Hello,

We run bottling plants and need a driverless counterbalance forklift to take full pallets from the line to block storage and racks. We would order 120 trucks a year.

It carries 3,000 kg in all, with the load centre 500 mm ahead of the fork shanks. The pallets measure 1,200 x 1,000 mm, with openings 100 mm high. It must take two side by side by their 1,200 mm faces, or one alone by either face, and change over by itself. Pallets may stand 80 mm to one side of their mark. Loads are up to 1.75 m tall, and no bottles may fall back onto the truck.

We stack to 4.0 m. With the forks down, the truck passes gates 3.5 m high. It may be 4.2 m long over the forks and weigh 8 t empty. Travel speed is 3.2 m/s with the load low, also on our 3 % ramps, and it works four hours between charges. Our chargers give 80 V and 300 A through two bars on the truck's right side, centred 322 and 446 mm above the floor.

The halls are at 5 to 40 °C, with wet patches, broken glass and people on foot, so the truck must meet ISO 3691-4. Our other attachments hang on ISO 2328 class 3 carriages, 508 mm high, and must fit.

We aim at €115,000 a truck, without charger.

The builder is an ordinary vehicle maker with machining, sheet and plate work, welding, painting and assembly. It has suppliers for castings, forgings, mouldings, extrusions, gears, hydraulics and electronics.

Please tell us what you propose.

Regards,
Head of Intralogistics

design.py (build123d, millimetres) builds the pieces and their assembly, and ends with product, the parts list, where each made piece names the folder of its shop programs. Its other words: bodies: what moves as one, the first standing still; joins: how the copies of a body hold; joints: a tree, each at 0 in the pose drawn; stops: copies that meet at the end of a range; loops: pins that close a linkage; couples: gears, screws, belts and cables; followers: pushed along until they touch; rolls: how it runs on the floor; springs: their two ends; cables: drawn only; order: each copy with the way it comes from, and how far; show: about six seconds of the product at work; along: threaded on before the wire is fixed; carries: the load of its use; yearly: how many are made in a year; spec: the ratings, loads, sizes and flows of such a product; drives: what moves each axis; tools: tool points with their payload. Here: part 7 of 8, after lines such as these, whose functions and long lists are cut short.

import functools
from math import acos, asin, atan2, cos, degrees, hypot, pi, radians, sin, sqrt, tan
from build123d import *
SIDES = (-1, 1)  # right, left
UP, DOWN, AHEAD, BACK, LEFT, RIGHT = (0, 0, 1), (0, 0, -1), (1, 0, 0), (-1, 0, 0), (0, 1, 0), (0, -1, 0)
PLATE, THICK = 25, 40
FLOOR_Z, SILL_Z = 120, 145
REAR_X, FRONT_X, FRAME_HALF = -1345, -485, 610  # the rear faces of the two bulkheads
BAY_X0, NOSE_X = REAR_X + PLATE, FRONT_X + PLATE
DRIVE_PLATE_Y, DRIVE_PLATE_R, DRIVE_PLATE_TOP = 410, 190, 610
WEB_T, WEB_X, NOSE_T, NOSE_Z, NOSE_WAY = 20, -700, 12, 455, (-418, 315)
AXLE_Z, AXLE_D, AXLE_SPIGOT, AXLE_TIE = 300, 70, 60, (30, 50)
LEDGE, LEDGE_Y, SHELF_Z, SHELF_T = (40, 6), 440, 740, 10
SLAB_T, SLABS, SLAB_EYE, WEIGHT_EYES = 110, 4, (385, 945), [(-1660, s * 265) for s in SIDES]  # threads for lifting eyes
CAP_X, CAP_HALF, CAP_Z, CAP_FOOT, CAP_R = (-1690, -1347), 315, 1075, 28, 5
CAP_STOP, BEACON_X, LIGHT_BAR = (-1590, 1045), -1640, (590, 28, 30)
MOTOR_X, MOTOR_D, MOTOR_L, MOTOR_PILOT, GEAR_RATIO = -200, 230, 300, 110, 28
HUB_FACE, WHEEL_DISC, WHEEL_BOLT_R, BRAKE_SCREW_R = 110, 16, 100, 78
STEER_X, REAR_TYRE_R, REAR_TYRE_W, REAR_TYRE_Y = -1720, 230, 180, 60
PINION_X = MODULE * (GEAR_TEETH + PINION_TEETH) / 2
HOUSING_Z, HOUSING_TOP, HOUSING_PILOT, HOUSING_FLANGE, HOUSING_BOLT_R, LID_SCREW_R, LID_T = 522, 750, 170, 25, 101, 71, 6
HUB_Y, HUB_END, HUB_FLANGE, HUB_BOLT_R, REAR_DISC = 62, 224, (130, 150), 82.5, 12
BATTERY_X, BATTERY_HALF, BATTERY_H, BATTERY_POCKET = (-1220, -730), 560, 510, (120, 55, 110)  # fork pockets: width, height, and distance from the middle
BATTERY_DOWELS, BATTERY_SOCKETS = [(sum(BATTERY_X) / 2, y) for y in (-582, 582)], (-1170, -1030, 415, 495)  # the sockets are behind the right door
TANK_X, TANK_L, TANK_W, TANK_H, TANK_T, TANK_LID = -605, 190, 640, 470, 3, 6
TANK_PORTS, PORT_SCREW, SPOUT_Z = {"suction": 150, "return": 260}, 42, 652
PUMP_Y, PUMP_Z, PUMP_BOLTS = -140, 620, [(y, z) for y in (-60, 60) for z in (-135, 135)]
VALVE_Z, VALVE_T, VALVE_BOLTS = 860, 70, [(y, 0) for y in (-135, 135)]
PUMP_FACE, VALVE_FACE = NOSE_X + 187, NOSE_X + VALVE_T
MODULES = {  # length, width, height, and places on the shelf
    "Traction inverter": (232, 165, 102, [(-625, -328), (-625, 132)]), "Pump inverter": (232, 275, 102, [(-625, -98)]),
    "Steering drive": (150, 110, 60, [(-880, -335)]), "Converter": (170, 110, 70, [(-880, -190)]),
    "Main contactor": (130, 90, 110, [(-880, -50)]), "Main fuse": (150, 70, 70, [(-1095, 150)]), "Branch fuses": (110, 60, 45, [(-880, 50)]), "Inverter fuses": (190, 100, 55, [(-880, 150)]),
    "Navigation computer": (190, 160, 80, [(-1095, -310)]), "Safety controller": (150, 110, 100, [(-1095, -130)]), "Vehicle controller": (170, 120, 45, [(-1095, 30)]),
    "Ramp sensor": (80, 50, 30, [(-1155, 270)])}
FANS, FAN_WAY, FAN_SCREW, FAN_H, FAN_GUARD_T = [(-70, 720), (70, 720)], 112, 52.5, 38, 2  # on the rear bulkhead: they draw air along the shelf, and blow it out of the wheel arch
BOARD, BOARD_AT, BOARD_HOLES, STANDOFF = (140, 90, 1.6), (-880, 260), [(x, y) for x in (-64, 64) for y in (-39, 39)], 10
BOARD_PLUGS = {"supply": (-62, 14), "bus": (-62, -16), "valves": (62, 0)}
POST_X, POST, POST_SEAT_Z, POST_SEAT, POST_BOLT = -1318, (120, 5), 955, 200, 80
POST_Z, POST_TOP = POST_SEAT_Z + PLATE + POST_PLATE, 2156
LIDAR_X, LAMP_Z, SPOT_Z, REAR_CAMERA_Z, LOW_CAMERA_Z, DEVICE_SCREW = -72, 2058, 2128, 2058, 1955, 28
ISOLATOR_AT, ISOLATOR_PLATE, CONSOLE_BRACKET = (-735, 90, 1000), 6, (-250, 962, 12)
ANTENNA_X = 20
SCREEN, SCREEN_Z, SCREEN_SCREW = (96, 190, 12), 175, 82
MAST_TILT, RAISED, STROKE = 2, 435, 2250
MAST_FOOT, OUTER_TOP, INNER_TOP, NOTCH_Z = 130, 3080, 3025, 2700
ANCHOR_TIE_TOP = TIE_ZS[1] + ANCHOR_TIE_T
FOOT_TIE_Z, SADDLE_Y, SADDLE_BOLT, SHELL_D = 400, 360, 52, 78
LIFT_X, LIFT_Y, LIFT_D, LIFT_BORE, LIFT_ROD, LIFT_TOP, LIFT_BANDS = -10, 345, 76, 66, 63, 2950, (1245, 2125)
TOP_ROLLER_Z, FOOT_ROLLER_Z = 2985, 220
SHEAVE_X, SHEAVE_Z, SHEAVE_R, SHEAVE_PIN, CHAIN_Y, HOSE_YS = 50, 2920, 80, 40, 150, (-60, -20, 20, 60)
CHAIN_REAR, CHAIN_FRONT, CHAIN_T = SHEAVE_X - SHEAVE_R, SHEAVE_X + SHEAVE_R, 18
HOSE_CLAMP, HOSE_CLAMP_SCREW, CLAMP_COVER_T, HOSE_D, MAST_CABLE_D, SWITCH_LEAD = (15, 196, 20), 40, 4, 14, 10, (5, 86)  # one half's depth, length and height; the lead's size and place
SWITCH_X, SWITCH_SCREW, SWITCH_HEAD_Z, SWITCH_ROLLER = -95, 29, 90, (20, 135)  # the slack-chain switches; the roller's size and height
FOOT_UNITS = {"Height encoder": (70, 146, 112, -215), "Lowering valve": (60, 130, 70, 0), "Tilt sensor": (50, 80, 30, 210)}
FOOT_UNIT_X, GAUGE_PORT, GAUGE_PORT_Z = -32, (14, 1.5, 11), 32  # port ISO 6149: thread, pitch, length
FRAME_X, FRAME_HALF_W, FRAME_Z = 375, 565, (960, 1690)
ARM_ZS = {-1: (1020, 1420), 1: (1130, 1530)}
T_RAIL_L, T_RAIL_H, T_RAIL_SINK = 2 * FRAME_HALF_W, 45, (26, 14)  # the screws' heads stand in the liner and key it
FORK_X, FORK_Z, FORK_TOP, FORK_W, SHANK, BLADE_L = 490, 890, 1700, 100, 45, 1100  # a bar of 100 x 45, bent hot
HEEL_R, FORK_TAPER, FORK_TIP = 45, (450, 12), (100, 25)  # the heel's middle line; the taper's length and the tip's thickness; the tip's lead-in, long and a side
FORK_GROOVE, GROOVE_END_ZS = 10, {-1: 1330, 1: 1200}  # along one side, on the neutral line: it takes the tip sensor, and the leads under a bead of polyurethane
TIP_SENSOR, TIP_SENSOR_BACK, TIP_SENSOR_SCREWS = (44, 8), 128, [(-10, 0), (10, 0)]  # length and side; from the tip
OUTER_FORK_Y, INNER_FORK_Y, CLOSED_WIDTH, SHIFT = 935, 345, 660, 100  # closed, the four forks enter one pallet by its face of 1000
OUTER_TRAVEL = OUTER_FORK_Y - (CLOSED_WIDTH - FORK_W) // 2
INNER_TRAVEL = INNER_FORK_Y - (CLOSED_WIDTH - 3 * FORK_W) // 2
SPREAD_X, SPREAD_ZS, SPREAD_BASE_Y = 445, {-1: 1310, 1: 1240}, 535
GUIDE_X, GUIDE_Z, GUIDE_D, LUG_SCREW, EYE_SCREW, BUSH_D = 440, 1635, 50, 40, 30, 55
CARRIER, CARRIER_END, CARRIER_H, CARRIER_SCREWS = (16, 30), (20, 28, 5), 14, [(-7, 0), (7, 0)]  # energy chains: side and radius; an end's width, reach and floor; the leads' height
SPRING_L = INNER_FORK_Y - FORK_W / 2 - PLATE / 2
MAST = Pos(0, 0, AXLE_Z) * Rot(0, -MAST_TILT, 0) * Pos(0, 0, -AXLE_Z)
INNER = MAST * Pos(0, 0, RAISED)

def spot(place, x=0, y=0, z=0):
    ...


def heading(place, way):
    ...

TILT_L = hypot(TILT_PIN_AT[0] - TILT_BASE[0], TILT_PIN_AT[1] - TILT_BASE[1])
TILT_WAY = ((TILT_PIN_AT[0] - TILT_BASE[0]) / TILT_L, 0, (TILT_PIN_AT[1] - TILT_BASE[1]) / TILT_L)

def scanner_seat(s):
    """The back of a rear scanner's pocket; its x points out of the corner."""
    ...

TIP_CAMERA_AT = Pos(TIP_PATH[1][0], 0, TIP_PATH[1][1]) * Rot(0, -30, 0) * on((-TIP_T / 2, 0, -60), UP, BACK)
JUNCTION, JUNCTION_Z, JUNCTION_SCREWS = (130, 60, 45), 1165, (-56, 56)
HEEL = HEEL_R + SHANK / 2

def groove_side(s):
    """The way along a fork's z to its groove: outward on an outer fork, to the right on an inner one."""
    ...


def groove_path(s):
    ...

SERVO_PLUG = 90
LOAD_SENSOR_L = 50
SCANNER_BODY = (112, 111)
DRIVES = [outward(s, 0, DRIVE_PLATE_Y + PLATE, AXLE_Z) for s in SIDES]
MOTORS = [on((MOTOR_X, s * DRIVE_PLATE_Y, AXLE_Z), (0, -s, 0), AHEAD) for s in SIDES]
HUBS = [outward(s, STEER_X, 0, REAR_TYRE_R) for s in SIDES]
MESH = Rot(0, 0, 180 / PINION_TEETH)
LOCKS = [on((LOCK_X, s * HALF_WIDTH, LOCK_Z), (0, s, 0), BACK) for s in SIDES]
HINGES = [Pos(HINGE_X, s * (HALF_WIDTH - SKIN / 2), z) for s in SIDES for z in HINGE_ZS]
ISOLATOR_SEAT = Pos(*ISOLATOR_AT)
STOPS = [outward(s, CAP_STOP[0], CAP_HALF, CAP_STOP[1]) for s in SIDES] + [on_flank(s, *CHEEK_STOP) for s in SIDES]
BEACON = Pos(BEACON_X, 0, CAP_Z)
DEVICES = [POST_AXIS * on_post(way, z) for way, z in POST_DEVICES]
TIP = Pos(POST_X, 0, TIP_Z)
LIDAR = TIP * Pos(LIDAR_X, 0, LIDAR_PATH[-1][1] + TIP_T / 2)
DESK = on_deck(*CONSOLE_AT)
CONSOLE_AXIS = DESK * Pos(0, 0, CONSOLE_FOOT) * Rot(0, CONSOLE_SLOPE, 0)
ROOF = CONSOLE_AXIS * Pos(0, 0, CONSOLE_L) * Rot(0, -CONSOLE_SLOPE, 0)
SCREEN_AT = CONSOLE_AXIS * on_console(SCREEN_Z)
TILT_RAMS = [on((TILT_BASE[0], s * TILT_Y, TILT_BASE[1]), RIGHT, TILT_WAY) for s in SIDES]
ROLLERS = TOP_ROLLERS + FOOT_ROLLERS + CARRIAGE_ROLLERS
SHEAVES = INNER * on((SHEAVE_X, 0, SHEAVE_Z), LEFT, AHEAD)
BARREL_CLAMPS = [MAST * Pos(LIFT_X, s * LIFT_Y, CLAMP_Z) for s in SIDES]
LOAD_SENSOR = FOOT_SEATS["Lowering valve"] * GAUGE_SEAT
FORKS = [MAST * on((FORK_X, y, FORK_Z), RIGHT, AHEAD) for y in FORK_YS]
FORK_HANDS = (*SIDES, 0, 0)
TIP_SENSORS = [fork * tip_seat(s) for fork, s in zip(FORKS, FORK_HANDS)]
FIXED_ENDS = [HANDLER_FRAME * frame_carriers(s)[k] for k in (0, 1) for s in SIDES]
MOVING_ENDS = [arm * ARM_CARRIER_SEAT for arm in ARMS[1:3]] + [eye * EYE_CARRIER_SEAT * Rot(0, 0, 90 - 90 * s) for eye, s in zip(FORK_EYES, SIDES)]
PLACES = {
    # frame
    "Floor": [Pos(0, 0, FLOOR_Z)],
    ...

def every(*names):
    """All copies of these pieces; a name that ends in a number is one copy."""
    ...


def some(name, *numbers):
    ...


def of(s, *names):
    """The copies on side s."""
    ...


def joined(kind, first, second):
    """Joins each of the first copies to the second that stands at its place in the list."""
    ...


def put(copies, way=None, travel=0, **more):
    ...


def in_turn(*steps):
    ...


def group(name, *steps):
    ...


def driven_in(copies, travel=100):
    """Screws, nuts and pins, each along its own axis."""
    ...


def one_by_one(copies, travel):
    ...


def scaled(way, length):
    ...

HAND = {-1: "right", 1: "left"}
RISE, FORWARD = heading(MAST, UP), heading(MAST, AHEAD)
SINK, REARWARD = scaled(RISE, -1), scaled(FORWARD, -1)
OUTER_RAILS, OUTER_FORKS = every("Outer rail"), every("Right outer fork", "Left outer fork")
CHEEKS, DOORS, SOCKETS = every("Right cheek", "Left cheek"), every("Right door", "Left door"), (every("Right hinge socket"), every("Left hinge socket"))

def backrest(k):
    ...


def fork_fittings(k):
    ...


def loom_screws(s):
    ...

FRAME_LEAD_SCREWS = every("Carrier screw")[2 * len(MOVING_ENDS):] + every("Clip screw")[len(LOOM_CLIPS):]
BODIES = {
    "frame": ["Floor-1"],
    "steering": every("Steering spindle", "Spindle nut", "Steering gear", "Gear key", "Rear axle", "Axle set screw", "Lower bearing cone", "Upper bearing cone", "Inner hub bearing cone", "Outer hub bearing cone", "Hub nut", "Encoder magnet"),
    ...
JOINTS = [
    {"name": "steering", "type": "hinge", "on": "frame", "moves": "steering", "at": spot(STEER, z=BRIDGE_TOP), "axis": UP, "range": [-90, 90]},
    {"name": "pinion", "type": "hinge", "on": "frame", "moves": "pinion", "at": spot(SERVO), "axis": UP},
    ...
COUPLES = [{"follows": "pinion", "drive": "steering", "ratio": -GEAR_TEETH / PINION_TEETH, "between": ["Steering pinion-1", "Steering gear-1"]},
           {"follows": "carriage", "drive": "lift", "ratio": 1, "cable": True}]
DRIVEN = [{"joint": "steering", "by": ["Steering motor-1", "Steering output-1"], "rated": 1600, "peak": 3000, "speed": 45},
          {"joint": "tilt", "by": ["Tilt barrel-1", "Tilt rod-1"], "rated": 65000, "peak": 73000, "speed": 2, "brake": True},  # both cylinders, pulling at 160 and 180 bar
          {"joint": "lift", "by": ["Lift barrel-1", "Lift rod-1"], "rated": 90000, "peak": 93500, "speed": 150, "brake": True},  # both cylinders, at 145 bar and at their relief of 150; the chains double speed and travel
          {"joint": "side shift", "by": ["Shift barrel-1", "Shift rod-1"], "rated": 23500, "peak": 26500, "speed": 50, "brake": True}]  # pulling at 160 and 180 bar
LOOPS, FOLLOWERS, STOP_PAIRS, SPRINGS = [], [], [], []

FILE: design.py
for k, s in enumerate(SIDES):
    side, n = HAND[s], k + 1
    BODIES |= {
        f"{side} wheel": of(s, "Gearbox hub", "Front rim", "Front tyre", "Front wheel bolt"),
        f"{side} rotor": of(s, "Traction rotor", "Gearbox input", "Brake disc"),
        f"{side} rear wheel": of(s, "Rear hub", "Inner hub bearing cup", "Outer hub bearing cup", "Hub seal", "Hub cap", "Rear rim", "Rear tyre", "Rear wheel bolt"),
        f"{side} tilt barrel": of(s, "Tilt barrel"), f"{side} tilt rod": of(s, "Tilt rod"), f"{side} sheave": of(s, "Chain sheave"),
        f"{side} outer fork": [OUTER_FORKS[k], f"Eye spacer-{n + 2}", f"Eye bolt-{n + 2}", *of(s, "Arm bar", "Arm pad", "Arm bolt", "Arm nipple", "Spread rod"), *backrest(n), *fork_fittings(n), *loom_screws(s),
                               *of(s, "Pallet camera", "Camera screw", "Camera guard", "Camera guard screw", "Seat sensor", "Seat sensor screw", "Loom clip")],
        f"{side} inner fork": of(s, "Inner fork", "Fork eye", "Eye bush", "Eye screw", "Thrust post", "Thrust bolt", "Thrust block", "Thrust screw") + backrest(n + 2) + fork_fittings(n + 2),
        f"{side} door": [DOORS[k], *SOCKETS[k], *of(s, "Door rib", "Lock barrel", "Lock nut"), *every("Air grille") * (s > 0)], f"{side} lock": of(s, "Lock plug", "Lock tongue")}
    JOINTS += [
        {"name": f"{side} wheel", "type": "hinge", "on": "frame", "moves": f"{side} wheel", "at": spot(DRIVES[k], z=HUB_FACE), "axis": LEFT},
        {"name": f"{side} rotor", "type": "hinge", "on": "frame", "moves": f"{side} rotor", "at": spot(MOTORS[k], z=MOTOR_L / 2), "axis": LEFT},
        {"name": f"{side} rear wheel", "type": "hinge", "on": "steering", "moves": f"{side} rear wheel", "at": spot(HUBS[k], z=HUB_FLANGE[1]), "axis": LEFT},
        {"name": f"{side} tilt barrel", "type": "hinge", "on": "frame", "moves": f"{side} tilt barrel", "at": spot(TILT_RAMS[k]), "axis": LEFT, "range": [-5, 5]},
        {"name": f"{side} tilt rod", "type": "slide", "on": f"{side} tilt barrel", "moves": f"{side} tilt rod", "at": spot(TILT_RAMS[k], 200), "axis": TILT_WAY, "range": [-31, 54]},
        {"name": f"{side} sheave", "type": "hinge", "on": "inner mast", "moves": f"{side} sheave", "at": spot(SHEAVES, z=s * CHAIN_Y), "axis": LEFT},
        {"name": f"{side} outer fork", "type": "slide", "on": "handler", "moves": f"{side} outer fork", "at": spot(MAST, SPREAD_X, s * 300, ARM_ZS[s][1]), "axis": (0, s, 0), "range": [-OUTER_TRAVEL, 0]},
        {"name": f"{side} inner fork", "type": "slide", "on": "handler", "moves": f"{side} inner fork", "at": spot(MAST, GUIDE_X, s * INNER_FORK_Y, GUIDE_Z), "axis": (0, s, 0), "range": [-INNER_TRAVEL, 0]},
        {"name": f"{side} door", "type": "hinge", "on": "frame", "moves": f"{side} door", "at": spot(HINGES[2 * k]), "axis": (0, 0, -s), "range": [0, 150], "after": {f"{side} lock": 90}, "lifts_off": True, "holds_by": "hand"},
        {"name": f"{side} lock", "type": "hinge", "on": f"{side} door", "moves": f"{side} lock", "at": spot(LOCKS[k]), "axis": RIGHT, "range": [0, 90], "holds_by": of(s, "Lock plug", "Lock barrel")}]
    COUPLES += [{"follows": f"{side} rotor", "drive": f"{side} wheel", "ratio": -GEAR_RATIO, "between": of(s, "Gearbox input", "Gearbox hub"), "unit": True}]
    DRIVEN += [{"joint": f"{side} wheel", "by": of(s, "Traction stator", "Traction rotor"), "rated": 1150, "peak": 3400, "speed": 611, "brake": True},
               {"joint": f"{side} outer fork", "by": of(s, "Spread barrel", "Spread rod"), "rated": 12000, "peak": 13700, "speed": 80, "brake": True}]  # pulling at 127 and 145 bar; it pushes 21.6 kN at most, and buckles at 79
    LOOPS += [{"between": [f"{side} tilt rod", "mast"], "at": spot(TILT_RAMS[k], TILT_L), "axis": LEFT}]
    FOLLOWERS += [{"joint": f"{side} inner fork", "between": [f"Inner fork-{n}", OUTER_FORKS[k]], "toward": 1}]
    STOP_PAIRS += [{"joint": f"{side} inner fork", "at": 0, "between": [f"Fork eye-{n}", f"Stop sleeve-{n}"]}, {"joint": f"{side} door", "at": 0, "between": [DOORS[k], f"Door keeper-{n}"]}]
    SPRINGS += [{"copy": f"Fork spring-{n}", "from": ["handler", spot(PLACES["Fork spring"][k])], "to": [f"{side} inner fork", spot(PLACES["Fork spring"][k], z=SPRING_L)]}]

WELDS = [  # MAG fillet welds, but for the rail lips, the rail heads and the top beam, which are welded through
    ("Rear bulkhead", "Floor"), ("Front bulkhead", "Floor"), ("Drive plate", "Front bulkhead"), ("Drive plate", "Axle tie"), ("Drive plate", "Nose plate"), ("Nose plate", "Front bulkhead"), ("Scanner post", "Axle tie"),
    ("Drive gusset", "Floor"), ("Drive gusset", "Front bulkhead"), ("Side web", "Floor"), ("Side web", "Front bulkhead"), ("Side web", "Top rail"), ("Tilt bracket", "Front bulkhead"), ("Steering bridge", "Rear bulkhead"),
    ("Bridge gusset", "Steering bridge"), ("Bridge gusset", "Rear bulkhead"), ("Top rail", "Rear bulkhead"), ("Top rail", "Front bulkhead"), (every("Right ledge", "Left ledge"), "Rear bulkhead"), (every("Right ledge", "Left ledge"), "Front bulkhead"),
    ("Post seat", "Rear bulkhead"), ("Door keeper", "Rear bulkhead"), ("Console bracket", "Front bulkhead"), ("Cowl stay", "Front bulkhead"), ("Deck tab", "Front bulkhead"), ("Door rib", DOORS), ("Deck rib", "Deck"), ("Service well", "Deck"),
    ("Fender web", "Front bulkhead"), ("Fender", "Fender web"), (CHEEKS, "Fender"), (CHEEKS, "Front bulkhead"), ("Hinge pin", CHEEKS), (SOCKETS[0] + SOCKETS[1], DOORS),
    (["Tank half-1"], ["Tank half-2"]), *[(name, [half]) for name in ("Tank end", "Drain boss") for half in every("Tank half")], ("Tank half", "Tank lid"), ("Tank end", "Tank lid"), ("Post tube", "Post foot"), ("Post collar", "Post tube"), ("Post gusset", "Post tube"), ("Post gusset", "Post collar"), ("Console", "Console foot"), ("Console roof", "Console"),
    (OUTER_RAILS, "Foot tie"), (OUTER_RAILS, "Middle tie"), (OUTER_RAILS, "Anchor tie"), ("Rail head", OUTER_RAILS), ("Rail head", "Top tie"), ("Head gusset", "Rail head"), ("Head gusset", OUTER_RAILS), ("Head gusset", "Anchor tie"), ("Head gusset", "Top tie"),
    ("Mast saddle", OUTER_RAILS), ("Mast saddle", "Foot tie"), ("Tilt lug", OUTER_RAILS), ("Guide lug", OUTER_RAILS), (every("Roller stub")[:2], "Rail head"),
    ("Rail lip", "Inner rail"), ("Inner tie", ["Inner rail-1"]), ("Inner tie", ["Inner rail-2"]), (every("Roller stub")[2:4], "Inner rail"), ("Inner rail", "Top beam"), ("Rail lip", "Top beam"), ("Sheave lug", "Top beam"),
    *[(name, [bar]) for name in ("Carriage side", "Carriage upright") for bar in every("Carriage bar")],
    ("Carriage side", "Anchor bar"), ("Carriage side", "Carriage yoke"), ("Hose bracket", ["Carriage bar-2"]), (every("Roller stub")[4:], "Carriage side"), ("Arm pad", "Arm bar"),
    ("Clevis lug", every("Carriage yoke", "Handler frame")), ("Top hook", "Handler frame")]

PRESS_FITS = [
    ("Brake disc", "Traction rotor"),
    ("Drive plate", "Axle bar"), ("Tilt bush", every("Tilt bracket", "Tilt lug")), ("Lower bearing cup", "Steering housing"), ("Upper bearing cup", "Steering housing"), ("Spindle seal", "Steering housing"),
    ("Lower bearing cone", "Steering spindle"), ("Upper bearing cone", "Steering spindle"), ("Inner hub bearing cone", "Rear axle"), ("Outer hub bearing cone", "Rear axle"),
    ("Steering gear", "Steering spindle"), ("Rear axle", "Steering spindle"), ("Gearbox dowel", "Drive plate"), ("Battery dowel", "Floor"), ("Hatch nut", "Deck"), (every("Suction pipe", "Gear pump"), "Suction hose"),
    ("Inner hub bearing cup", "Rear hub"), ("Outer hub bearing cup", "Rear hub"), ("Hub seal", "Rear hub"), ("Hub cap", "Rear hub"), ("Eye bush", "Fork eye"), ("Clevis lug", "Shift pin"), (every("Shift barrel", "Shift rod"), "Shift pin"), ("Backrest plug", "Backrest"),
    ("Side pad", "Roller hub"), ("Roller hub", "Roller stub")]  # a light press, so that the shim can be changed; the rail's web keeps the roller on
BUSHES = ("Small cable bush", "Middle cable bush", "Large cable bush")
CLIPS = [("Tilt circlip", "Tilt pin"), ("Shift circlip", "Shift pin"), ("Grommet", "Tip plate"), ("Cowl grommet", "Cowl"), ("Isolator boot", "Deck"), ("Air grille", "Left door"),
         *[([bush], "Rear bulkhead" if spot(place)[0] == REAR_X else "Front bulkhead") for name in BUSHES for bush, place in zip(every(name), PLACES[name])]]
CLAMPED = [("Hose clip", "Suction hose")]
CUTTING_RINGS = [(every("Pipe union", "Flange elbow"), "Pressure pipe")]
JOINS = [join for kind, pairs in (("weld", WELDS), ("press", PRESS_FITS), ("snap", CLIPS), ("clamp", CLAMPED), ("crimp", CUTTING_RINGS)) for pair in pairs for join in joined(kind, *pair)]


def both(step):
    """A step, or several, on each side."""
    return in_turn(*[step(s) for s in SIDES])


def out(s):
    return 0, s, 0


def rollers(*numbers):
    return [put(copies, heading(ROLLERS[k - 1], UP), 50) for k in numbers for copies in ([f"Roller shim-{k}"], [f"Roller hub-{k}", f"Mast roller-{k}"], [f"Side pad-{k}"])]


def from_behind(copies, travel):
    """Parts that go on from the back of the panel that they stand on."""
    return [put(step["put"], scaled(step["from"], -1), travel) for step in driven_in(copies)]


def from_bay(copies, s, travel):
    return put(copies, path=[[travel, 0, 0], [0, s * 400, 0]])


def fork_steps(k):
    foot, bolt, tube, plug, *screws = backrest(k)
    return [*one_by_one(fork_fittings(k), 20), put([foot], RISE, 30), *driven_in([bolt], 130), put([tube], RISE, 130), *driven_in(screws, 30), *driven_in([plug], 30)]


ORDER = in_turn(
    # frame
    put("Floor"), put("Rear bulkhead", UP, 50), put("Front bulkhead", UP, 50),
    group("front axle", put(["Drive plate-1"]), put(every("Axle bar", "Axle tie"), LEFT, 50), put(["Drive plate-2"], LEFT, 50)), put(["@front axle"], AHEAD, 50),
    put("Scanner post", AHEAD, 50), put("Nose plate", UP, 200), put(every("Side web", "Drive gusset"), BACK, 50), put("Tilt bracket", AHEAD, 50), put("Steering bridge", BACK, 50), put("Bridge gusset", BACK, 50), put(every("Right ledge", "Left ledge"), UP, 400), put("Top rail", UP, 100), put("Post seat", UP, 100),
    put(every("Console bracket", "Cowl stay", "Deck tab"), AHEAD, 50),
    both(lambda s: [put(of(s, "Door keeper"), out(s), 100), put(of(s, "Fender web"), out(s), 250), put(of(s, "Fender"), out(s), 250), put([CHEEKS[s > 0]], out(s), 50), put(of(s, "Hinge pin"), out(s), 50)]),
    both(lambda s: put([f"Tilt bush-{1 + (s > 0)}"], out(s), 40)), put(every(*BUSHES), AHEAD, 35),
    # wheel drives
    both(lambda s: [put(of(s, "Gearbox dowel"), out(s), 40), put(of(s, "Gearbox housing", "Gearbox hub", "Gearbox input"), out(s), 300), *one_by_one(of(s, "Gearbox bolt"), 60),
                    group(f"{HAND[s]} motor", put(of(s, "Traction stator", "Traction rotor")), put(of(s, "Brake magnet", "Brake disc"), out(-s), 50), driven_in(of(s, "Brake screw"))),
                    put([f"@{HAND[s]} motor"], path=[[0, -s * 60, 0], [0, 0, -400]]), *one_by_one(of(s, "Motor bolt"), 45),
                    put(of(s, "Front rim", "Front tyre"), out(s), 250), *driven_in(of(s, "Front wheel bolt"), 150)]),
    # steering
    group("steering head", put("Steering housing"), put(every("Lower bearing cup", "Lower bearing cone"), DOWN, 60), put("Spindle seal", DOWN, 30), put(every("Upper bearing cup", "Upper bearing cone"), UP, 60)),
    put(["@steering head"], UP, 100), driven_in("Housing bolt", 200), driven_in(every("Grease nipple", "Gear nipple"), 30),
    group("spindle", put("Steering spindle"), put("Gear key", AHEAD, 30), put("Steering gear", UP, 320), put("Rear axle", LEFT, 300), driven_in("Axle set screw", 40),
          both(lambda s: [group(f"{HAND[s]} hub", put(of(s, "Rear hub")), put(of(s, "Inner hub bearing cup", "Inner hub bearing cone"), out(-s), 60), put(of(s, "Hub seal"), out(-s), 30),
                                put(of(s, "Outer hub bearing cup", "Outer hub bearing cone"), out(s), 60)),
                          put([f"@{HAND[s]} hub"], out(s), 180), put(of(s, "Hub nut"), out(s), 40), put(of(s, "Hub cap"), out(s), 30), put(of(s, "Rear rim", "Rear tyre"), out(s), 200), *driven_in(of(s, "Rear wheel bolt"))])),
    put(["@spindle"], DOWN, 700),
    put("Spindle nut", UP, 70), driven_in("Encoder magnet", 40), put("Encoder lid", UP, 40), driven_in("Lid screw", 40), put("Steering encoder", UP, 40), driven_in("Encoder screw", 50),
    group("steering motor", put(every("Steering motor", "Steering output")), put("Pinion key", heading(MESH, AHEAD), 30), put("Steering pinion", DOWN, 90), put("Pinion washer", DOWN, 20), driven_in("Pinion screw", 40)),
    put(["@steering motor"], UP, 150), driven_in("Steering motor screw", 400), put("Gear guard", BACK, 150), driven_in("Guard screw", 30),
    # counterweight and tail
    [put(some("Ballast slab", k, SLABS + k), BACK, 700) for k in range(1, SLABS + 1)], driven_in("Slab bolt", 550), both(lambda s: [from_bay(of(s, name), s, 50) for name in ("Slab washer", "Slab nut")]),
    put("Counterweight", BACK, 800), both(lambda s: from_bay(of(s, "Weight bolt"), s, 100)), put("Tail panel", BACK, 30), driven_in("Tail screw", 30),
    put(every("Right skid", "Left skid"), DOWN, 30), driven_in("Skid bolt", 40),
    both(lambda s: [put([f"{name}-{1 + (s > 0)}" for name in names], heading(scanner_seat(s), AHEAD), 200) for names in (["Scanner guard"], ["Safety scanner", "Scanner window"])]),
    put(["Scanner guard-3"], AHEAD, 50), put(["Safety scanner-3", "Scanner window-3"], AHEAD, 150), driven_in("Scanner screw", 30),
    put(every("Charging block", "Minus bar", "Plus bar"), RIGHT, 120), driven_in("Charger screw", 130),
    put("Bumper", BACK, 800), put("Bumper spacer", UP, 40), driven_in("Bumper screw", 70),
    # hydraulic supply, battery and electrics
    group("tank", put(["Tank half-1"]), put(["Tank half-2"], AHEAD, 30), both(lambda s: put(of(s, "Tank end"), out(s), 30)), put("Drain boss", DOWN, 30), put("Tank lid", UP, 30),
          put(every("Suction pipe", "Return filter", "Filler"), UP, 450), driven_in("Filter screw", 200), put("Drain ring", DOWN, 20), driven_in("Drain plug", 30)),
    put(["@tank"], UP, 1000), driven_in("Tank bolt", 40), [put(name, path=[[150, 0, 0], [0, 0, 400]]) for name in ("Fan", "Fan guard")], driven_in("Fan screw", 60),
    put(["Hose clip-1"], path=[[30, 0, 0], [0, 0, 500]]), put("Suction hose", AHEAD, 200), put(["Hose clip-2"], AHEAD, 30), put(every("Pump motor", "Gear pump"), AHEAD, 500), driven_in("Pump bolt", 600), put("Valve block", AHEAD, 100), driven_in("Valve screw", 110), driven_in("Pipe union", 30),
    group("pressure pipe", put("Flange elbow"), put("Pressure pipe", UP, 30)), put(["@pressure pipe"], AHEAD, 60), driven_in("Elbow screw", 60),
    put("Battery dowel", UP, 40), put("Battery", path=[[0, 0, 25], [0, -1300, 0]]), both(lambda s: put(every("Battery bolt")[s > 0::2], path=[[0, 0, 40], [0, s * 150, 0]])),
    group("electrics", put("Shelf"), put(every(*MODULES), UP, 30), driven_in("Module screw", 120), driven_in("Standoff", 20), put("Valve board", UP, 20), driven_in("Board screw", 20)),
    put(["@electrics"], UP, 350), driven_in("Shelf screw", 40),
    group("isolator", put("Isolator bracket"), put("Isolator body", UP, 80), from_behind("Isolator nut", 70)), put(["@isolator"], UP, 100), driven_in("Bracket screw", 400),
    # cowl and tilt cylinders
    put("Cowl", AHEAD, 550), driven_in("Cowl screw", 30), put("Cowl grommet", AHEAD, 20),
    both(lambda s: [put(of(s, "Tilt barrel", "Tilt rod"), TILT_WAY, 450), put([f"Tilt pin-{1 + (s > 0)}"], path=[[0, s * 90, 0], [150, 0, 500]]), put([f"Tilt circlip-{1 + (s > 0)}"], out(-s), 12)]),
    # mast
    group("mast",
          put(OUTER_RAILS[:1]), put("Foot tie", REARWARD, 50), put(OUTER_RAILS[1:], FORWARD, 50), put(every("Middle tie", "Anchor tie"), REARWARD, 300), put("Rail head", RISE, 30), driven_in(some("Roller stub", 1, 2), 30), put("Top tie", RISE, 100),
          both(lambda s: put(of(s, "Head gusset", "Tilt lug", "Mast saddle", "Guide lug"), out(s), 60)),
          both(lambda s: put([f"Tilt bush-{3 + (s > 0)}"], out(s), 40)), rollers(1, 2),
          both(lambda s: put(of(s, "Lift barrel", "Lift rod"), RISE, 3200)), driven_in("Barrel screw", 80),
          both(lambda s: [put(of(s, "Guide strap"), heading(MAST * Rot(0, 0, -s * 65), AHEAD), 130, turn={"at": spot(BARREL_CLAMPS[s > 0]), "axis": RISE, "angle": -s * 65}),
                          put(of(s, "Cylinder guide"), REARWARD, 100), put(of(s, "Guide plate"), out(s), 30)]), driven_in("Strap screw"), driven_in("Guide bolt", 50),
          group("inner mast", put(["Inner rail-1"]), put(of(-1, "Rail lip"), RIGHT, 30), group("left inner rail", put(["Inner rail-2"]), put(of(1, "Rail lip"), LEFT, 30)), put("Inner tie", REARWARD, 30), put(["@left inner rail"], FORWARD, 30),
                put("Top beam", RISE, 30), put("Sheave lug", SINK, 30), driven_in(some("Roller stub", 3, 4), 30), rollers(3, 4),
                both(lambda s: [put(of(s, "Chain sheave hub", "Chain sheave"), SINK, 200), put(of(s, "Sheave pin"), path=[[0, -s * 115, 0], scaled(SINK, 200)])]),
                put(every("Hose sheave hub", "Hose sheave"), SINK, 200, aside={of(s, "Sheave pin")[0]: [0, s * 31, 0] for s in SIDES}), driven_in("Sheave set screw", 30)),
          put(["@inner mast"], path=[scaled(RISE, NOTCH_Z + 100 - FOOT_ROLLER_Z - RAISED), scaled(FORWARD, 300)]), driven_in("Rod bolt"),
          group("carriage", put(["Carriage bar-1"]), put("Carriage upright", RISE, 30), put(["Carriage bar-2"], RISE, 30), put(["Carriage side-1"], REARWARD, 30), put(every("Anchor bar", "Carriage yoke"), LEFT, 30), put(["Carriage side-2"], LEFT, 30), put("Hose bracket", SINK, 30),
                put(some("Clevis lug", 1, 2), FORWARD, 30), driven_in(every("Roller stub")[4:], 30), rollers(*range(5, 11))),
          put(["@carriage"], SINK, 1600),
          group("anchor 1", put(["Chain anchor-1"]), put(["Anchor nut-1"], SINK, 100)), group("anchor 2", put(["Chain anchor-2"]), put(["Anchor nut-2"], SINK, 100)),
          group("anchor 3", put(["Chain anchor-3"]), put(["Anchor nut-3"], SINK, 100)), group("anchor 4", put(["Chain anchor-4"]), put(["Anchor nut-4"], SINK, 100)),
          [put([f"@anchor {k}"], RISE, 90) for k in (1, 2, 3, 4)], put(every("Anchor nut")[4:], SINK, 40),
          [put([half], way, 30) for half, way in zip(every("Hose clamp"), (FORWARD, FORWARD, REARWARD, REARWARD))], driven_in("Clamp cover", 20), driven_in("Clamp screw", 50),
          put(every("Chain switch", "Switch lever"), REARWARD, 150), driven_in("Switch screw", 110),
          put(every(*FOOT_UNITS), REARWARD, 100), driven_in("Foot unit screw", 90), driven_in("Load sensor", 30)),
    both(lambda s: put([f"Half shell-{1 + (s > 0)}"], path=[scaled(RISE, 45), [0, -s * 60, 0], [300, 0, 0]])), put(["@mast"], path=[scaled(RISE, 45), [500, 0, 0]]),
    both(lambda s: put([f"Half shell-{3 + (s > 0)}"], path=[scaled(SINK, 45), [0, -s * 200, 0], [80, 0, 0], [0, 0, -300]])),
    both(lambda s: put(of(s, "Saddle cap"), path=[scaled(SINK, 60), [0, -s * 200, 0], [400, 0, 0]])), one_by_one(every("Saddle bolt"), 100),
    both(lambda s: [put([f"Tilt pin-{3 + (s > 0)}"], out(s), 90), put([f"Tilt circlip-{3 + (s > 0)}"], out(-s), 12)]),
    # handler
    put(every("Shift barrel", "Shift rod"), FORWARD, 100), put(["Shift pin-1"], RISE, 80), put(["Shift circlip-1"], SINK, 12),
    group("handler",
          put("Handler frame"), put(every("Top hook", "Clevis lug-3", "Clevis lug-4"), REARWARD, 30), put("Hook bearing", SINK, 30), driven_in("Bearing screw", 30), driven_in("Hook nipple", 15),
          put("Slide pad", path=[scaled(SINK, 60), scaled(REARWARD, 80)]), driven_in("Pad screw", 80), put("Carriage hook", REARWARD, 30), driven_in("Hook screw"),
          driven_in(every("Fixed carrier end", "Lead clip"), 20), driven_in(FRAME_LEAD_SCREWS, 20), put("T-rail", FORWARD, 30), put("Rail liner", LEFT, T_RAIL_L + 20), driven_in("Rail screw"),
          put(some("Eye spacer", 1, 2), FORWARD, 50), both(lambda s: put(of(s, "Spread barrel", "Spread rod"), FORWARD, 150)), driven_in(some("Eye bolt", 1, 2)),
          group("inner forks", put("Guide bar"), put(["Bar lug-2"], LEFT, 620),
                both(lambda s: [put(of(s, "Fork spring"), out(s), 600),
                                group(f"{HAND[s]} inner fork", put(of(s, "Inner fork")), put(of(s, "Fork eye"), REARWARD, 30), driven_in(of(s, "Eye screw")), put(of(s, "Eye bush")[:1], RIGHT, 40), put(of(s, "Eye bush")[1:], LEFT, 40),
                                      put(of(s, "Thrust post"), REARWARD, 30), driven_in(of(s, "Thrust bolt"), 110), put(of(s, "Thrust block"), REARWARD, 30), driven_in(of(s, "Thrust screw"), 40), fork_steps(3 + (s > 0))),
                                put([f"@{HAND[s]} inner fork"], out(s), 380), put(of(s, "Stop sleeve"), out(s), 260), put([f"Bar lug-{2 + s}"], out(s), 50)]),
                driven_in("Bar set screw", 30)),
          put(["@inner forks"], FORWARD, 120), driven_in("Lug screw", 60),
          both(lambda s: [group(f"{HAND[s]} outer fork", put([OUTER_FORKS[s > 0]]),
                                [step for k in (1 + 2 * (s > 0), 2 + 2 * (s > 0))
                                 for step in (group(f"arm {k}", put([f"Arm bar-{k}"]), put([f"Arm pad-{k}"], FORWARD, 30), driven_in([f"Arm nipple-{k}"], 15)), put([f"@arm {k}"], REARWARD, 30))],
                                driven_in(of(s, "Arm bolt"), 60), fork_steps(1 + (s > 0)), driven_in(of(s, "Loom clip"), 20), driven_in(loom_screws(s), 20),
                                put(of(s, "Pallet camera", "Seat sensor"), out(s), 30), driven_in(of(s, "Camera screw", "Seat sensor screw")), put(of(s, "Camera guard"), out(s), 60), driven_in(of(s, "Camera guard screw"))),
                          put([f"@{HAND[s]} outer fork"], out(s), 560), put([f"Eye spacer-{3 + (s > 0)}"], out(s), 150), *driven_in([f"Eye bolt-{3 + (s > 0)}"])])),
    put(["@handler"], RIGHT, 1600), put(["Shift pin-2"], RISE, 80), put(["Shift circlip-2"], SINK, 12), put(every("Handler valve", "Handler junction"), REARWARD, 100), driven_in("Manifold screw", 90),
    # sensor post
    group("post", put("Post foot"), put("Post tube", UP, 30), put("Post collar", UP, 30), put("Post gusset", AHEAD, 70),
          group("post tip", put("Post extension"), put("Head plate", DOWN, 30), driven_in("Extension screw", 50), put("Tip plate", UP, 120), put("Grommet", UP, 20),
                group("lidar", put("Lidar bracket"), put(every("Navigation lidar", "Lidar window"), UP, 30), driven_in("Lidar screw", 30)), put(["@lidar"], UP, 30), driven_in("Tip screw", 30),
                put(["Obstacle camera-2"], heading(TIP_CAMERA_AT, AHEAD), 30)),
          put(["@post tip"], UP, 30), driven_in("Head screw", 40),
          put(every("Spot bracket", "Rear camera", "Floor camera"), BACK, 30), both(lambda s: put(of(s, "Line bracket"), out(s), 30)), put(["Obstacle camera-1"], AHEAD, 100),
          driven_in("Device screw", 180), put(every("Spot lamp", "Spot lens"), BACK, 80), both(lambda s: put(of(s, "Line lamp", "Line lens"), out(s), 60)), driven_in("Swivel screw", 20)),
    put(["@post"], UP, 100), driven_in("Post bolt", 100),
    # doors and covers
    both(lambda s: [group(f"{HAND[s]} door", put([DOORS[s > 0]]), put(of(s, "Door rib"), out(-s), 30), put(SOCKETS[s > 0], AHEAD, 50), put(of(s, "Lock barrel", "Lock plug"), out(s), 40), put(of(s, "Lock nut"), out(-s), 40)),
                    put([f"@{HAND[s]} door"], turn={"at": spot(HINGES[2 * (s > 0)]), "axis": (0, 0, -s), "angle": 90}, path=[[0, 0, 35], [0, s * 100, 0]]),
                    put(of(s, "Lock tongue"), path=[[0, -s * 12, 0], [30, 0, 0], [0, -s * 25, 0], [0, 0, 500]]),
                    put([f"Stop button-{3 + (s > 0)}", f"Stop button head-{3 + (s > 0)}"], heading(STOPS[2 + (s > 0)], UP), 60)]),
    from_behind(some("Stop button nut", 3, 4), 110), put("Air grille", LEFT, 40),
    group("deck", put("Deck"), driven_in("Hatch nut", 20), put(every("Deck rib", "Service well"), DOWN, 30), driven_in("Isolator boot", 20)), put(["@deck"], path=[[0, 0, 320], [90, 0, 0], [0, 1400, 0]]), driven_in("Deck screw", 30), put("Isolator handle", UP, 30),
    put("Service hatch", UP, 30), driven_in("Hatch screw", 30),
    group("console", put("Console foot"), put("Console", UP, 30), put("Console roof", UP, 30), driven_in("Antenna", 30), put("Touch screen", heading(SCREEN_AT, AHEAD), 30), driven_in("Screen screw", 40)),
    put(["@console"], heading(DESK, UP), 30), driven_in("Console screw", 450),
    group("rear cap", put("Rear cap"), both(lambda s: put([f"Stop button-{1 + (s > 0)}", f"Stop button head-{1 + (s > 0)}"], out(s), 60)), from_behind(some("Stop button nut", 1, 2), 50),
          put(every("Beacon base", "Beacon dome"), UP, 40), from_behind("Beacon nut", 30), put("Light bar", BACK, 30), driven_in("Light bar screw", 30)),
    put(["@rear cap"], BACK, 700), driven_in("Cap screw", 70))

POWER, SIGNAL, DATA, HOSE = "#d8641c rubber", "black rubber", "#2f6b46 rubber", "black rubber"


def cable(d, finish, *corners, r=None):
    """A cable through corners, bent to r or to four diameters where there is room. A corner is a point of the frame, or a body and a point."""
    bodies, points = zip(*[(c[0], Vector(c[1])) if len(c) == 2 else ("frame", Vector(c)) for c in corners])
    legs = [b - a for a, b in zip(points, points[1:])]
    needs = [0, *[(r or 4 * d) * tan(radians(a.get_angle(b)) / 2) for a, b in zip(legs, legs[1:])], 0]
    room = [min(1, leg.length / max(a + b, 1)) for leg, a, b in zip(legs, needs, needs[1:])]
    cuts = [0, *[need * min(a, b) for need, a, b in zip(needs[1:], room, room[1:])], 0]
    through = []
    for k, leg in enumerate(legs):
        way = leg.normalized()
        ends = [(bodies[k], points[k] + way * cuts[k]), (bodies[k + 1], points[k + 1] - way * cuts[k + 1])]
        if (ends[1][1] - ends[0][1]).length < 2:
            del ends[k == 0]
        through += [[body, [round(v, 2) for v in at], [round(v, 4) for v in way]] for body, at in ends]
    return {"d": d, "finish": finish, "through": through}


def socket(name, u, v, z, copy=0):
    """The way up from a socket of a unit on the shelf, to the height z."""
    x, y = MODULES[name][3][copy]
    return [(x + u, y + v, SHELF_Z + SHELF_T + MODULES[name][2]), (x + u, y + v, z)]


def hop(d, finish, z, start, end):
    """From one unit on the shelf to another."""
    return cable(d, finish, *socket(*start[:3], z, *start[3:]), *socket(*end[:3], z, *end[3:])[::-1])


def terminal(name, z):
    x, y = BOARD_AT[0] + BOARD_PLUGS[name][0], BOARD_AT[1] + BOARD_PLUGS[name][1]
    return [(x, y, SHELF_Z + SHELF_T + STANDOFF + BOARD[2]), (x, y, z)]


def on_mast(body, *points):
    return [(body, spot(MAST, *p)) for p in points]


def over_sheave(d, finish, y, before, after):
    """From the outer mast up over a sheave of the inner mast, and down to the carriage."""
    bow = [["inner mast", spot(INNER, SHEAVE_X - SHEAVE_R * cos(a), y, SHEAVE_Z + SHEAVE_R * sin(a)), heading(MAST, (sin(a), 0, cos(a)))] for a in (k * pi / 4 for k in range(5))]
    return {"d": d, "finish": finish, "through": cable(d, finish, *before)["through"] + bow + cable(d, finish, *after)["through"]}


def to_post(k, start, *end):
    """Up the inside of the post, on lane k."""
    x, y = POST_X + 28 + 13 * cos(k * pi / 4), 13 * sin(k * pi / 4)
    return cable(5, SIGNAL if start[0][1] > 0 else DATA, *start, (x, y, start[1][2]), (x, y, end[0][2] - 60), *end)


def to_device(k, start):
    return to_post(k, start, spot(DEVICES[k], -32, 0, -45), spot(DEVICES[k], -32), spot(DEVICES[k]))


def from_nose(s, k, z):
    """Through the upper hole of the front bulkhead on side s, on lane k, round the service well, and on at the height z."""
    y, high = s * 255 + 28 * cos(k * pi / 4), 925 + 28 * sin(k * pi / 4)
    return [(NOSE_X + 45, y, high), (FRONT_X - 30, y, high), (FRONT_X - 80, y - s * 70, min(z, 915)), (FRONT_X - 220, y - s * 70, min(z, 915)), (FRONT_X - 320, y - s * 70, z)]


def from_cap(s, k, z):
    """From under the rear cap down behind the post and through the rear bulkhead."""
    y = s * (88 + 7 * k)
    return [(-1445, y, CAP_STOP[1] - 8 * k), (-1445, y, 853 + 7 * k), (BAY_X0 + 40, y, 853 + 7 * k), (BAY_X0 + 110, y, z)]


def from_battery(u, z):
    """Up from the battery's sockets to the height z."""
    return [(BATTERY_SOCKETS[0] + u, BATTERY_SOCKET_Y, high) for high in (BATTERY_SOCKET_TOP, z)]


def from_mast(s, k, y, u):
    """Through the cowl's window at y, and on side s, on lane k, to the safety controller."""
    z = 869 + 7 * k
    return [(-120, y, 776 + 7 * k), (-222, y, 776 + 7 * k), (-232, s * 185, 800 + 7 * k), (-300, s * 240, 900), *from_nose(s, 5 + k, z), *socket(SAFETY, u, 0, z)[::-1]]


def through_carrier(k, body, aside=0, up=0):
    """Round the bow of fork k's energy chain, from its fixed to its moving end."""
    way, ends = Vector(heading(FIXED_ENDS[k], AHEAD)), [Vector(spot(end[k], CARRIER_END[1], 0, CARRIER_H)) for end in (FIXED_ENDS, MOVING_ENDS)]
    first, last = [end + Vector(heading(MAST, (hand * aside, 0, up))) for end, hand in zip(ends, (1, -1))]
    bow = first + way * (CARRIER[1] + 10)
    return [("handler", tuple(first)), (body, tuple(bow)), (body, tuple(last + way * (bow - last).dot(way))), (body, tuple(last))]


def to_tip(k, body):
    """Down the groove of fork k to its tip sensor."""
    z = groove_side(FORK_HANDS[k]) * (FORK_W / 2 - FORK_GROOVE + TIP_SENSOR[1] / 2)
    heel = [(HEEL - HEEL_R * cos(radians(a)), HEEL - HEEL_R * sin(radians(a))) for a in (0, 30, 60, 90)]
    return [(body, spot(FORKS[k], *p, z)) for p in (*heel, groove_path(0)[2])] + [(body, spot(TIP_SENSORS[k], -TIP_SENSOR[0] / 2, 0, TIP_SENSOR[1] / 2))]


BATTERY_SOCKET_Y, (BATTERY_SOCKET_LOW, BATTERY_SOCKET_TOP) = -BATTERY_HALF - 20, [SILL_Z + z for z in BATTERY_SOCKETS[2:]]
FOOT_TOP, LOOP_Z = FOOT_TIE_Z + THICK, 1175  # the hoses hang in a loop that follows the side shift
ISOLATOR_TERMINALS = [spot(ISOLATOR_SEAT, -18, 0, -26), spot(ISOLATOR_SEAT, 0, -18, -45)]
SWITCH_WAY = [(SWITCH_X, CHAIN_Y - 20, ANCHOR_TIE_TOP + 35), *[(x, SWITCH_LEAD[1], z) for x, z in ((SWITCH_X, ANCHOR_TIE_TOP + 35), (CHAIN_REAR, ANCHOR_TIE_TOP + 35), (CHAIN_REAR, 1400), (CHAIN_REAR - 15, 1100))]]  # tied to a hose
FLANK_Y = OUTER_FORK_Y + FORK_W / 2
JUNCTION_FACE, JUNCTION_SIDE = FRAME_X - JUNCTION[2], JUNCTION[0] / 2 - 18
COMPUTER, SAFETY, CONTROLLER = "Navigation computer", "Safety controller", "Vehicle controller"

# Supply rails
#   80 V, 800 A: battery - main fuse - isolator - contactor (240 mm2) - a fuse for each drive. Each drive limits what it draws from the rail, 790 A with all at once:
#     pump inverter 350 A (fuse 400 A, 120 mm2), two traction inverters 190 A each (250 A, 70 mm2), steering drive 50 A (80 A, 10 mm2), converter 9 A (15 A, fed ahead of the contactor).
#     The charging bars reach the battery's own charge relay (70 mm2, 300 A).
#   24 V, 25 A: converter, which limits its current - computer (5 A), safety controller (8 A), vehicle controller (4 A) and valve board (6 A).
# Loads, their drivers and cables
#   traction motors, 350 A peak in each phase: own inverter, 3 x 50 mm2; encoder, temperature sensor and brake coil: the same inverter, signal cable.
#   pump motor, 550 A peak in each phase: pump inverter, 3 x 70 mm2 and encoder cable. Steering motor, 70 A peak: steering drive, 4 x 10 mm2 and encoder cable.
#   valve solenoids, 1.2 A each: valve board, loom. Fans, beacon, light bar, spot and line lamps: outputs of the vehicle controller.
#   steering encoder, height encoder, both wheels' safety encoders, tilt sensor, ramp sensor, load sensor, two slack-chain switches, three scanners and four stop buttons: two-channel inputs of the
#     safety controller, each by its own cable. Its outputs drop the contactor, the torque of all drives and with it the brakes, and the valve board's supply.
#   lidar, cameras and touch screen: Ethernet with power from the computer; antenna: coaxial lead. Battery: CAN of the vehicle controller.
#   handler junction: two cables over the mast, Ethernet from the computer for the pallet cameras, and CANopen Safety with 24 V from the safety controller for the four tip sensors,
#     the two seat sensors, the selector valve and the three cylinders' encoders.
# What the safety controller allows
#   fields: switched by speed and steering angle. Forks first at 3.2 m/s the front field is 7 m long, for 1.7 m of load and 4.4 m to stop. While forks, frame or pallet mask the
#     front scanner it allows 0.3 m/s forks first, and any tip sensor stops it. A pallet is lifted only once its seat sensor reports it home.
#   low forks: the load face is raised to 0.35 m before the truck moves forks first, and comes down only in front of the pallet or at its place.
#   ramps: with forks more than 0.5 m up it only lowers once the frame leans 2 % (1.1 deg).
#   forks more than 0.5 m up: 0.3 m/s, and no tilt forward of upright (it trips at 0.5 deg). More than 2.5 m up: 0.15 m/s. Scanners and buttons then stop it on the motors, at
#     0.4 m/s2, before the brakes close (SS1). Should the brakes close at once, the truck with its greatest load bears a dead stop from 0.47 m/s at 2.5 m, and from 0.34 m/s at full height.
#   load: at rest 38 bar empty and 132 bar with 3000 kg, which takes 141 bar to lift. It weighs each load as it takes it up, by the mean of a short lift and a short lowering, in which
#     friction cancels: with a mean over 137 bar (3150 kg) it only lowers. The lift relief opens at 150 bar (3300 kg, lifting).
#   lowering: it stops when a slack-chain switch opens, or the pressure falls under 25 bar (the inner mast alone gives 9.2).
CABLES = [
    # 80 V
    cable(27, POWER, *from_battery(22, 965), *socket("Main fuse", -30, 0, 965)[::-1]),
    cable(27, POWER, *socket("Main fuse", 30, 0, ISOLATOR_TERMINALS[0][2]), ISOLATOR_TERMINALS[0]),
    cable(27, POWER, ISOLATOR_TERMINALS[1], (ISOLATOR_AT[0], -40, 955), *socket("Main contactor", -22, 0, 955)[::-1]),
    hop(27, POWER, 943, ("Main contactor", 22, 0), ("Inverter fuses", -45, 0)),
    cable(27, SIGNAL, *from_battery(72, 945), (-800, -170, 945), *socket("Pump inverter", -75, -5, 945)[::-1]),
    hop(20, POWER, 915, ("Inverter fuses", 30, 0), ("Pump inverter", -48, 8)),
    *[hop(16, POWER, 905, ("Inverter fuses", 30 + 26 * s, 0), ("Traction inverter", -32, -s * 10, s > 0)) for s in SIDES],
    *[hop(16, SIGNAL, 915, ("Pump inverter", -12, s * 10), ("Traction inverter", -12, -s * 10, s > 0)) for s in SIDES],
    hop(12, POWER, 900, ("Main contactor", 0, -12), ("Branch fuses", 18, -10)), hop(12, POWER, 920, ("Branch fuses", 18, 10), ("Steering drive", 40, 10)),
    hop(8, POWER, 890, ("Main contactor", -3, 12), ("Branch fuses", -18, -10)), hop(8, POWER, 902, ("Branch fuses", -18, 10), ("Converter", 20, 10)),
    hop(12, SIGNAL, 900, ("Traction inverter", -83, 10), ("Steering drive", 40, -10)), hop(8, SIGNAL, 870, ("Steering drive", 26, 10), ("Converter", 20, -10)),
    *[cable(16, finish, (REAR_X - 5, -576, z), (BATTERY_SOCKETS[0] + u, -576, z), (BATTERY_SOCKETS[0] + u, -576, BATTERY_SOCKET_LOW)) for finish, z, u in ((SIGNAL, 340, 72), (POWER, 420, 22))],
    # motors, with their encoders and brakes
    *[cable(26, POWER, *socket("Traction inverter", -60, 8, 945, s > 0), *[(-775, 220, 945), (-775, 400, 945)] * (s > 0), (-685, s * 478, 945), (-685, s * 478, 600), (-685, s * 362, 450), (-685, s * 362, AXLE_Z), (MOTOR_X - 165, s * 362, AXLE_Z)) for s in SIDES],
    *[cable(8, SIGNAL, *socket("Traction inverter", 80, s * 10, 885, s > 0), (-545, s * 455, 885), (-545, s * 455, 660), (-545, s * 340, 580), (-545, s * 340, AXLE_Z + 12), (MOTOR_X - 165, s * 340, AXLE_Z + 12)) for s in SIDES],
    *[cable(6, DATA, (MOTOR_X - 165, s * 340, AXLE_Z - 12), (-565, s * 340, AXLE_Z - 12), (-565, s * 340, 580), (-565, s * 455, 660), (-565, s * 455, 875), (-790, s * 425, 875), *socket(SAFETY, -42 + 14 * (s > 0), 0, 875)[::-1]) for s in SIDES],
    *[cable(5, SIGNAL, (MOTOR_X - 140, s * (DRIVE_PLATE_Y - 125), AXLE_Z), (MOTOR_X - 140, s * 85, AXLE_Z), (MOTOR_X - 90, s * 85, AXLE_Z)) for s in SIDES],
    cable(28, POWER, *socket("Pump inverter", 30, -4, 952), (-535, -250, 930), (-328, -250, 930), (-328, -250, PUMP_Z + 160)),
    cable(6, SIGNAL, (-355, -288, PUMP_Z + 160), (-355, -288, 900), *from_nose(-1, 5, 880)[:2], (FRONT_X - 30, -200, 890), *socket("Pump inverter", 80, -12, 890)[::-1]),
    *[cable(d, finish, *socket("Steering drive", -40, v, z), (-1000, -225 + v, z), (-1215, v, z - 15), (-1290, v, 852), (STEER_X + PINION_X + SERVO_PLUG, v, 852)) for d, finish, v, z in ((14, POWER, -10, 895), (7, SIGNAL, 10, 880))],
    cable(6, SIGNAL, (STEER_X, 0, HOUSING_TOP + LID_T + 45), (STEER_X, 0, 880), (-1580, -85, 880), (-1470, -80, 880), (-1400, -5, 880), (-1260, -5, 880), *socket(SAFETY, -42, 12, 895)[::-1]),
    # 24 V and buses
    hop(8, SIGNAL, 870, ("Converter", -50, -10), (COMPUTER, 60, 10)), hop(8, SIGNAL, 890, ("Converter", -50, 10), (SAFETY, 42, -12)), hop(8, SIGNAL, 875, ("Converter", -30, 10), (CONTROLLER, 50, -12)),
    cable(5.5, SIGNAL, *socket(SAFETY, 42, 12, 950), *terminal("supply", 950)[::-1]), cable(6, DATA, *socket(CONTROLLER, 50, 12, 840), *terminal("bus", 840)[::-1]),
    hop(6, DATA, 880, (COMPUTER, 45, 10), (SAFETY, 28, -12)), hop(6, DATA, 880, (SAFETY, 28, 12), (CONTROLLER, 36, -12)), hop(6, SIGNAL, 895, (SAFETY, 42, 0), ("Main contactor", -34, 14)),
    hop(5, DATA, 918, ("Ramp sensor", 0, 0), (SAFETY, -42, -12)),
    hop(7, DATA, 905, (SAFETY, 14, -12), ("Steering drive", 0, 10)), hop(7, DATA, 880, ("Steering drive", 22, -10), ("Traction inverter", -83, -10)),
    *[hop(7, DATA, 885, ("Pump inverter", 6, s * 12), ("Traction inverter", 6, -s * 12, s > 0)) for s in SIDES],
    cable(6, DATA, *from_battery(120, 862), (-1185, -400, 862), (-1185, -20, 862), *socket(CONTROLLER, -54, -5, 825)[::-1]),
    *[cable(4, SIGNAL, *socket(CONTROLLER, 22 - 12 * k, 14, 820 + 10 * k), *[(BAY_X0 + FAN_H / 2, y, high) for high in (820 + 10 * k, z + 60)]) for k, (y, z) in enumerate(FANS)],
    cable(10, SIGNAL, (NOSE_X + 45, 150, VALVE_Z + 25), (NOSE_X + 55, 250, 925), (FRONT_X - 30, 255, 925), (FRONT_X - 55, 385, 910), (FRONT_X - 250, 385, 910), *terminal("valves", 910)[::-1]),
    # stop buttons and scanners
    *[cable(5, SIGNAL, spot(STOPS[s > 0], z=-47), spot(STOPS[s > 0], z=-100), *from_cap(s, 0, 900), *socket(SAFETY, -28, s * 12, 900)[::-1]) for s in SIDES],
    *[cable(5, SIGNAL, spot(STOPS[2 + (s > 0)], z=-47), spot(STOPS[2 + (s > 0)], z=-85), (-330, s * 470, 950), *from_nose(s, 2 - s, 975), *socket(SAFETY, -14, s * 12, 975)[::-1]) for s in SIDES],
    *[cable(6, DATA, *[spot(scanner_seat(s), x, -s * y, 190) for x, y in ((60, SCANNER_BODY[0] / 2), (48, 66), (-50, 58))], (-1600, s * 480, 195), (-1282, s * 480, 195), (-1282, s * 480, 935), (-1200, s * 200, 935), *socket(SAFETY, 0, s * 12, 935)[::-1]) for s in SIDES],
    cable(6, DATA, (60, 0, 208), (60, 0, 252), (-400, 0, 252), (*NOSE_WAY, 400), (*NOSE_WAY, 520), (-435, 315, 860), *from_nose(1, 7, 955), *socket(SAFETY, 14, 12, 955)[::-1]),
    # lamps, post and console
    cable(5, SIGNAL, spot(BEACON, z=-22), spot(BEACON, z=-60), (-1520, 95, CAP_STOP[1] - 8), *from_cap(1, 1, 850), *socket(CONTROLLER, -42, 14, 850)[::-1]),
    cable(5, SIGNAL, (CAP_X[0], -150, CAP_STOP[1]), (-1620, -150, CAP_STOP[1]), (-1520, -95, CAP_STOP[1] - 8), *from_cap(-1, 1, 850), *socket(CONTROLLER, -42, -14, 850)[::-1]),
    *[to_device(k, socket(CONTROLLER, u, 0, z)) for k, u, z in ((0, -30, 865), (3, -18, 872), (4, -6, 879))],
    *[to_device(k, socket(COMPUTER, u, 10, z)) for k, u, z in ((1, -60, 905), (2, -45, 912), (5, -30, 919))],
    to_post(6, socket(COMPUTER, -15, 10, 926), (POST_X - 4, -6, POST_TOP - 25), spot(TIP, -10, -6, -60), spot(TIP, -10, -6, 16), spot(TIP, LIDAR_X, -3, 16), spot(LIDAR, 0, -3)),
    to_post(7, socket(COMPUTER, 0, 10, 933), (POST_X + 4, 6, POST_TOP - 25), spot(TIP, -10, 5, -60), spot(TIP, -10, 5, 20), spot(TIP, -75, 3, 20), spot(TIP, -75, 0, -37), spot(TIP * TIP_CAMERA_AT)),
    cable(6, DATA, spot(SCREEN_AT), spot(CONSOLE_AXIS, 0, 0, SCREEN_Z), spot(DESK, 0, 0, -48), *from_nose(1, 2, 985), *socket(COMPUTER, 15, 10, 985)[::-1]),
    cable(3, SIGNAL, spot(ROOF, ANTENNA_X, 0, -2), spot(ROOF, ANTENNA_X, 0, -60), spot(DESK, 10, 8, 60), spot(DESK, 10, 8, -56), *from_nose(1, 1.5, 975), *socket(COMPUTER, 30, 10, 975)[::-1]),
    # mast sensors and the draw wire
    *[cable(6, DATA, *on_mast("mast", (FOOT_UNIT_X, y + 15, FOOT_TOP + high), (FOOT_UNIT_X, y + 15, 600), (-110, s * 92, 720)), *from_mast(s, 0, s * 92, 21 + 7 * s))
      for s, (_, _, high, y) in ((-1, FOOT_UNITS["Height encoder"]), (1, FOOT_UNITS["Tilt sensor"]))],
    cable(6, DATA, *[("mast", spot(LOAD_SENSOR, z=LOAD_SENSOR_L + z)) for z in (0, 30)], *on_mast("mast", (-110, -60, 720)), *from_mast(-1, 1, -60, 0)),

    *[cable(SWITCH_LEAD[0], SIGNAL, *on_mast("mast", *[(x, s * y, z) for x, y, z in SWITCH_WAY]), *from_mast(s, 2, s * SWITCH_LEAD[1], -14 + 4 * s)) for s in SIDES],
    cable(1.5, "steel", *on_mast("mast", (FOOT_UNIT_X, -232, FOOT_TOP + FOOT_UNITS["Height encoder"][2])), ("inner mast", spot(INNER, FOOT_UNIT_X, -232, INNER_TOP))),
    # return and lift hoses
    cable(22, HOSE, (VALVE_FACE, 134, VALVE_Z - 25), (-280, 134, VALVE_Z - 25), (-280, TANK_PORTS["return"], SPOUT_Z), (TANK_X + 60, TANK_PORTS["return"], SPOUT_Z)),
    cable(20, HOSE, (VALVE_FACE, 0, 825), (-95, 0, 825), *on_mast("mast", (FOOT_UNIT_X, 0, 620), (FOOT_UNIT_X, 0, FOOT_TOP + 70)), r=130),
    *[cable(14, HOSE, *on_mast("mast", (FOOT_UNIT_X, s * 28, FOOT_TOP + 70), (FOOT_UNIT_X, s * 28, 590), (-125, s * 220, 570), (-135, s * LIFT_Y, FOOT_TOP + 25), (LIFT_X - LIFT_D / 2, s * LIFT_Y, FOOT_TOP + 25))) for s in SIDES]]
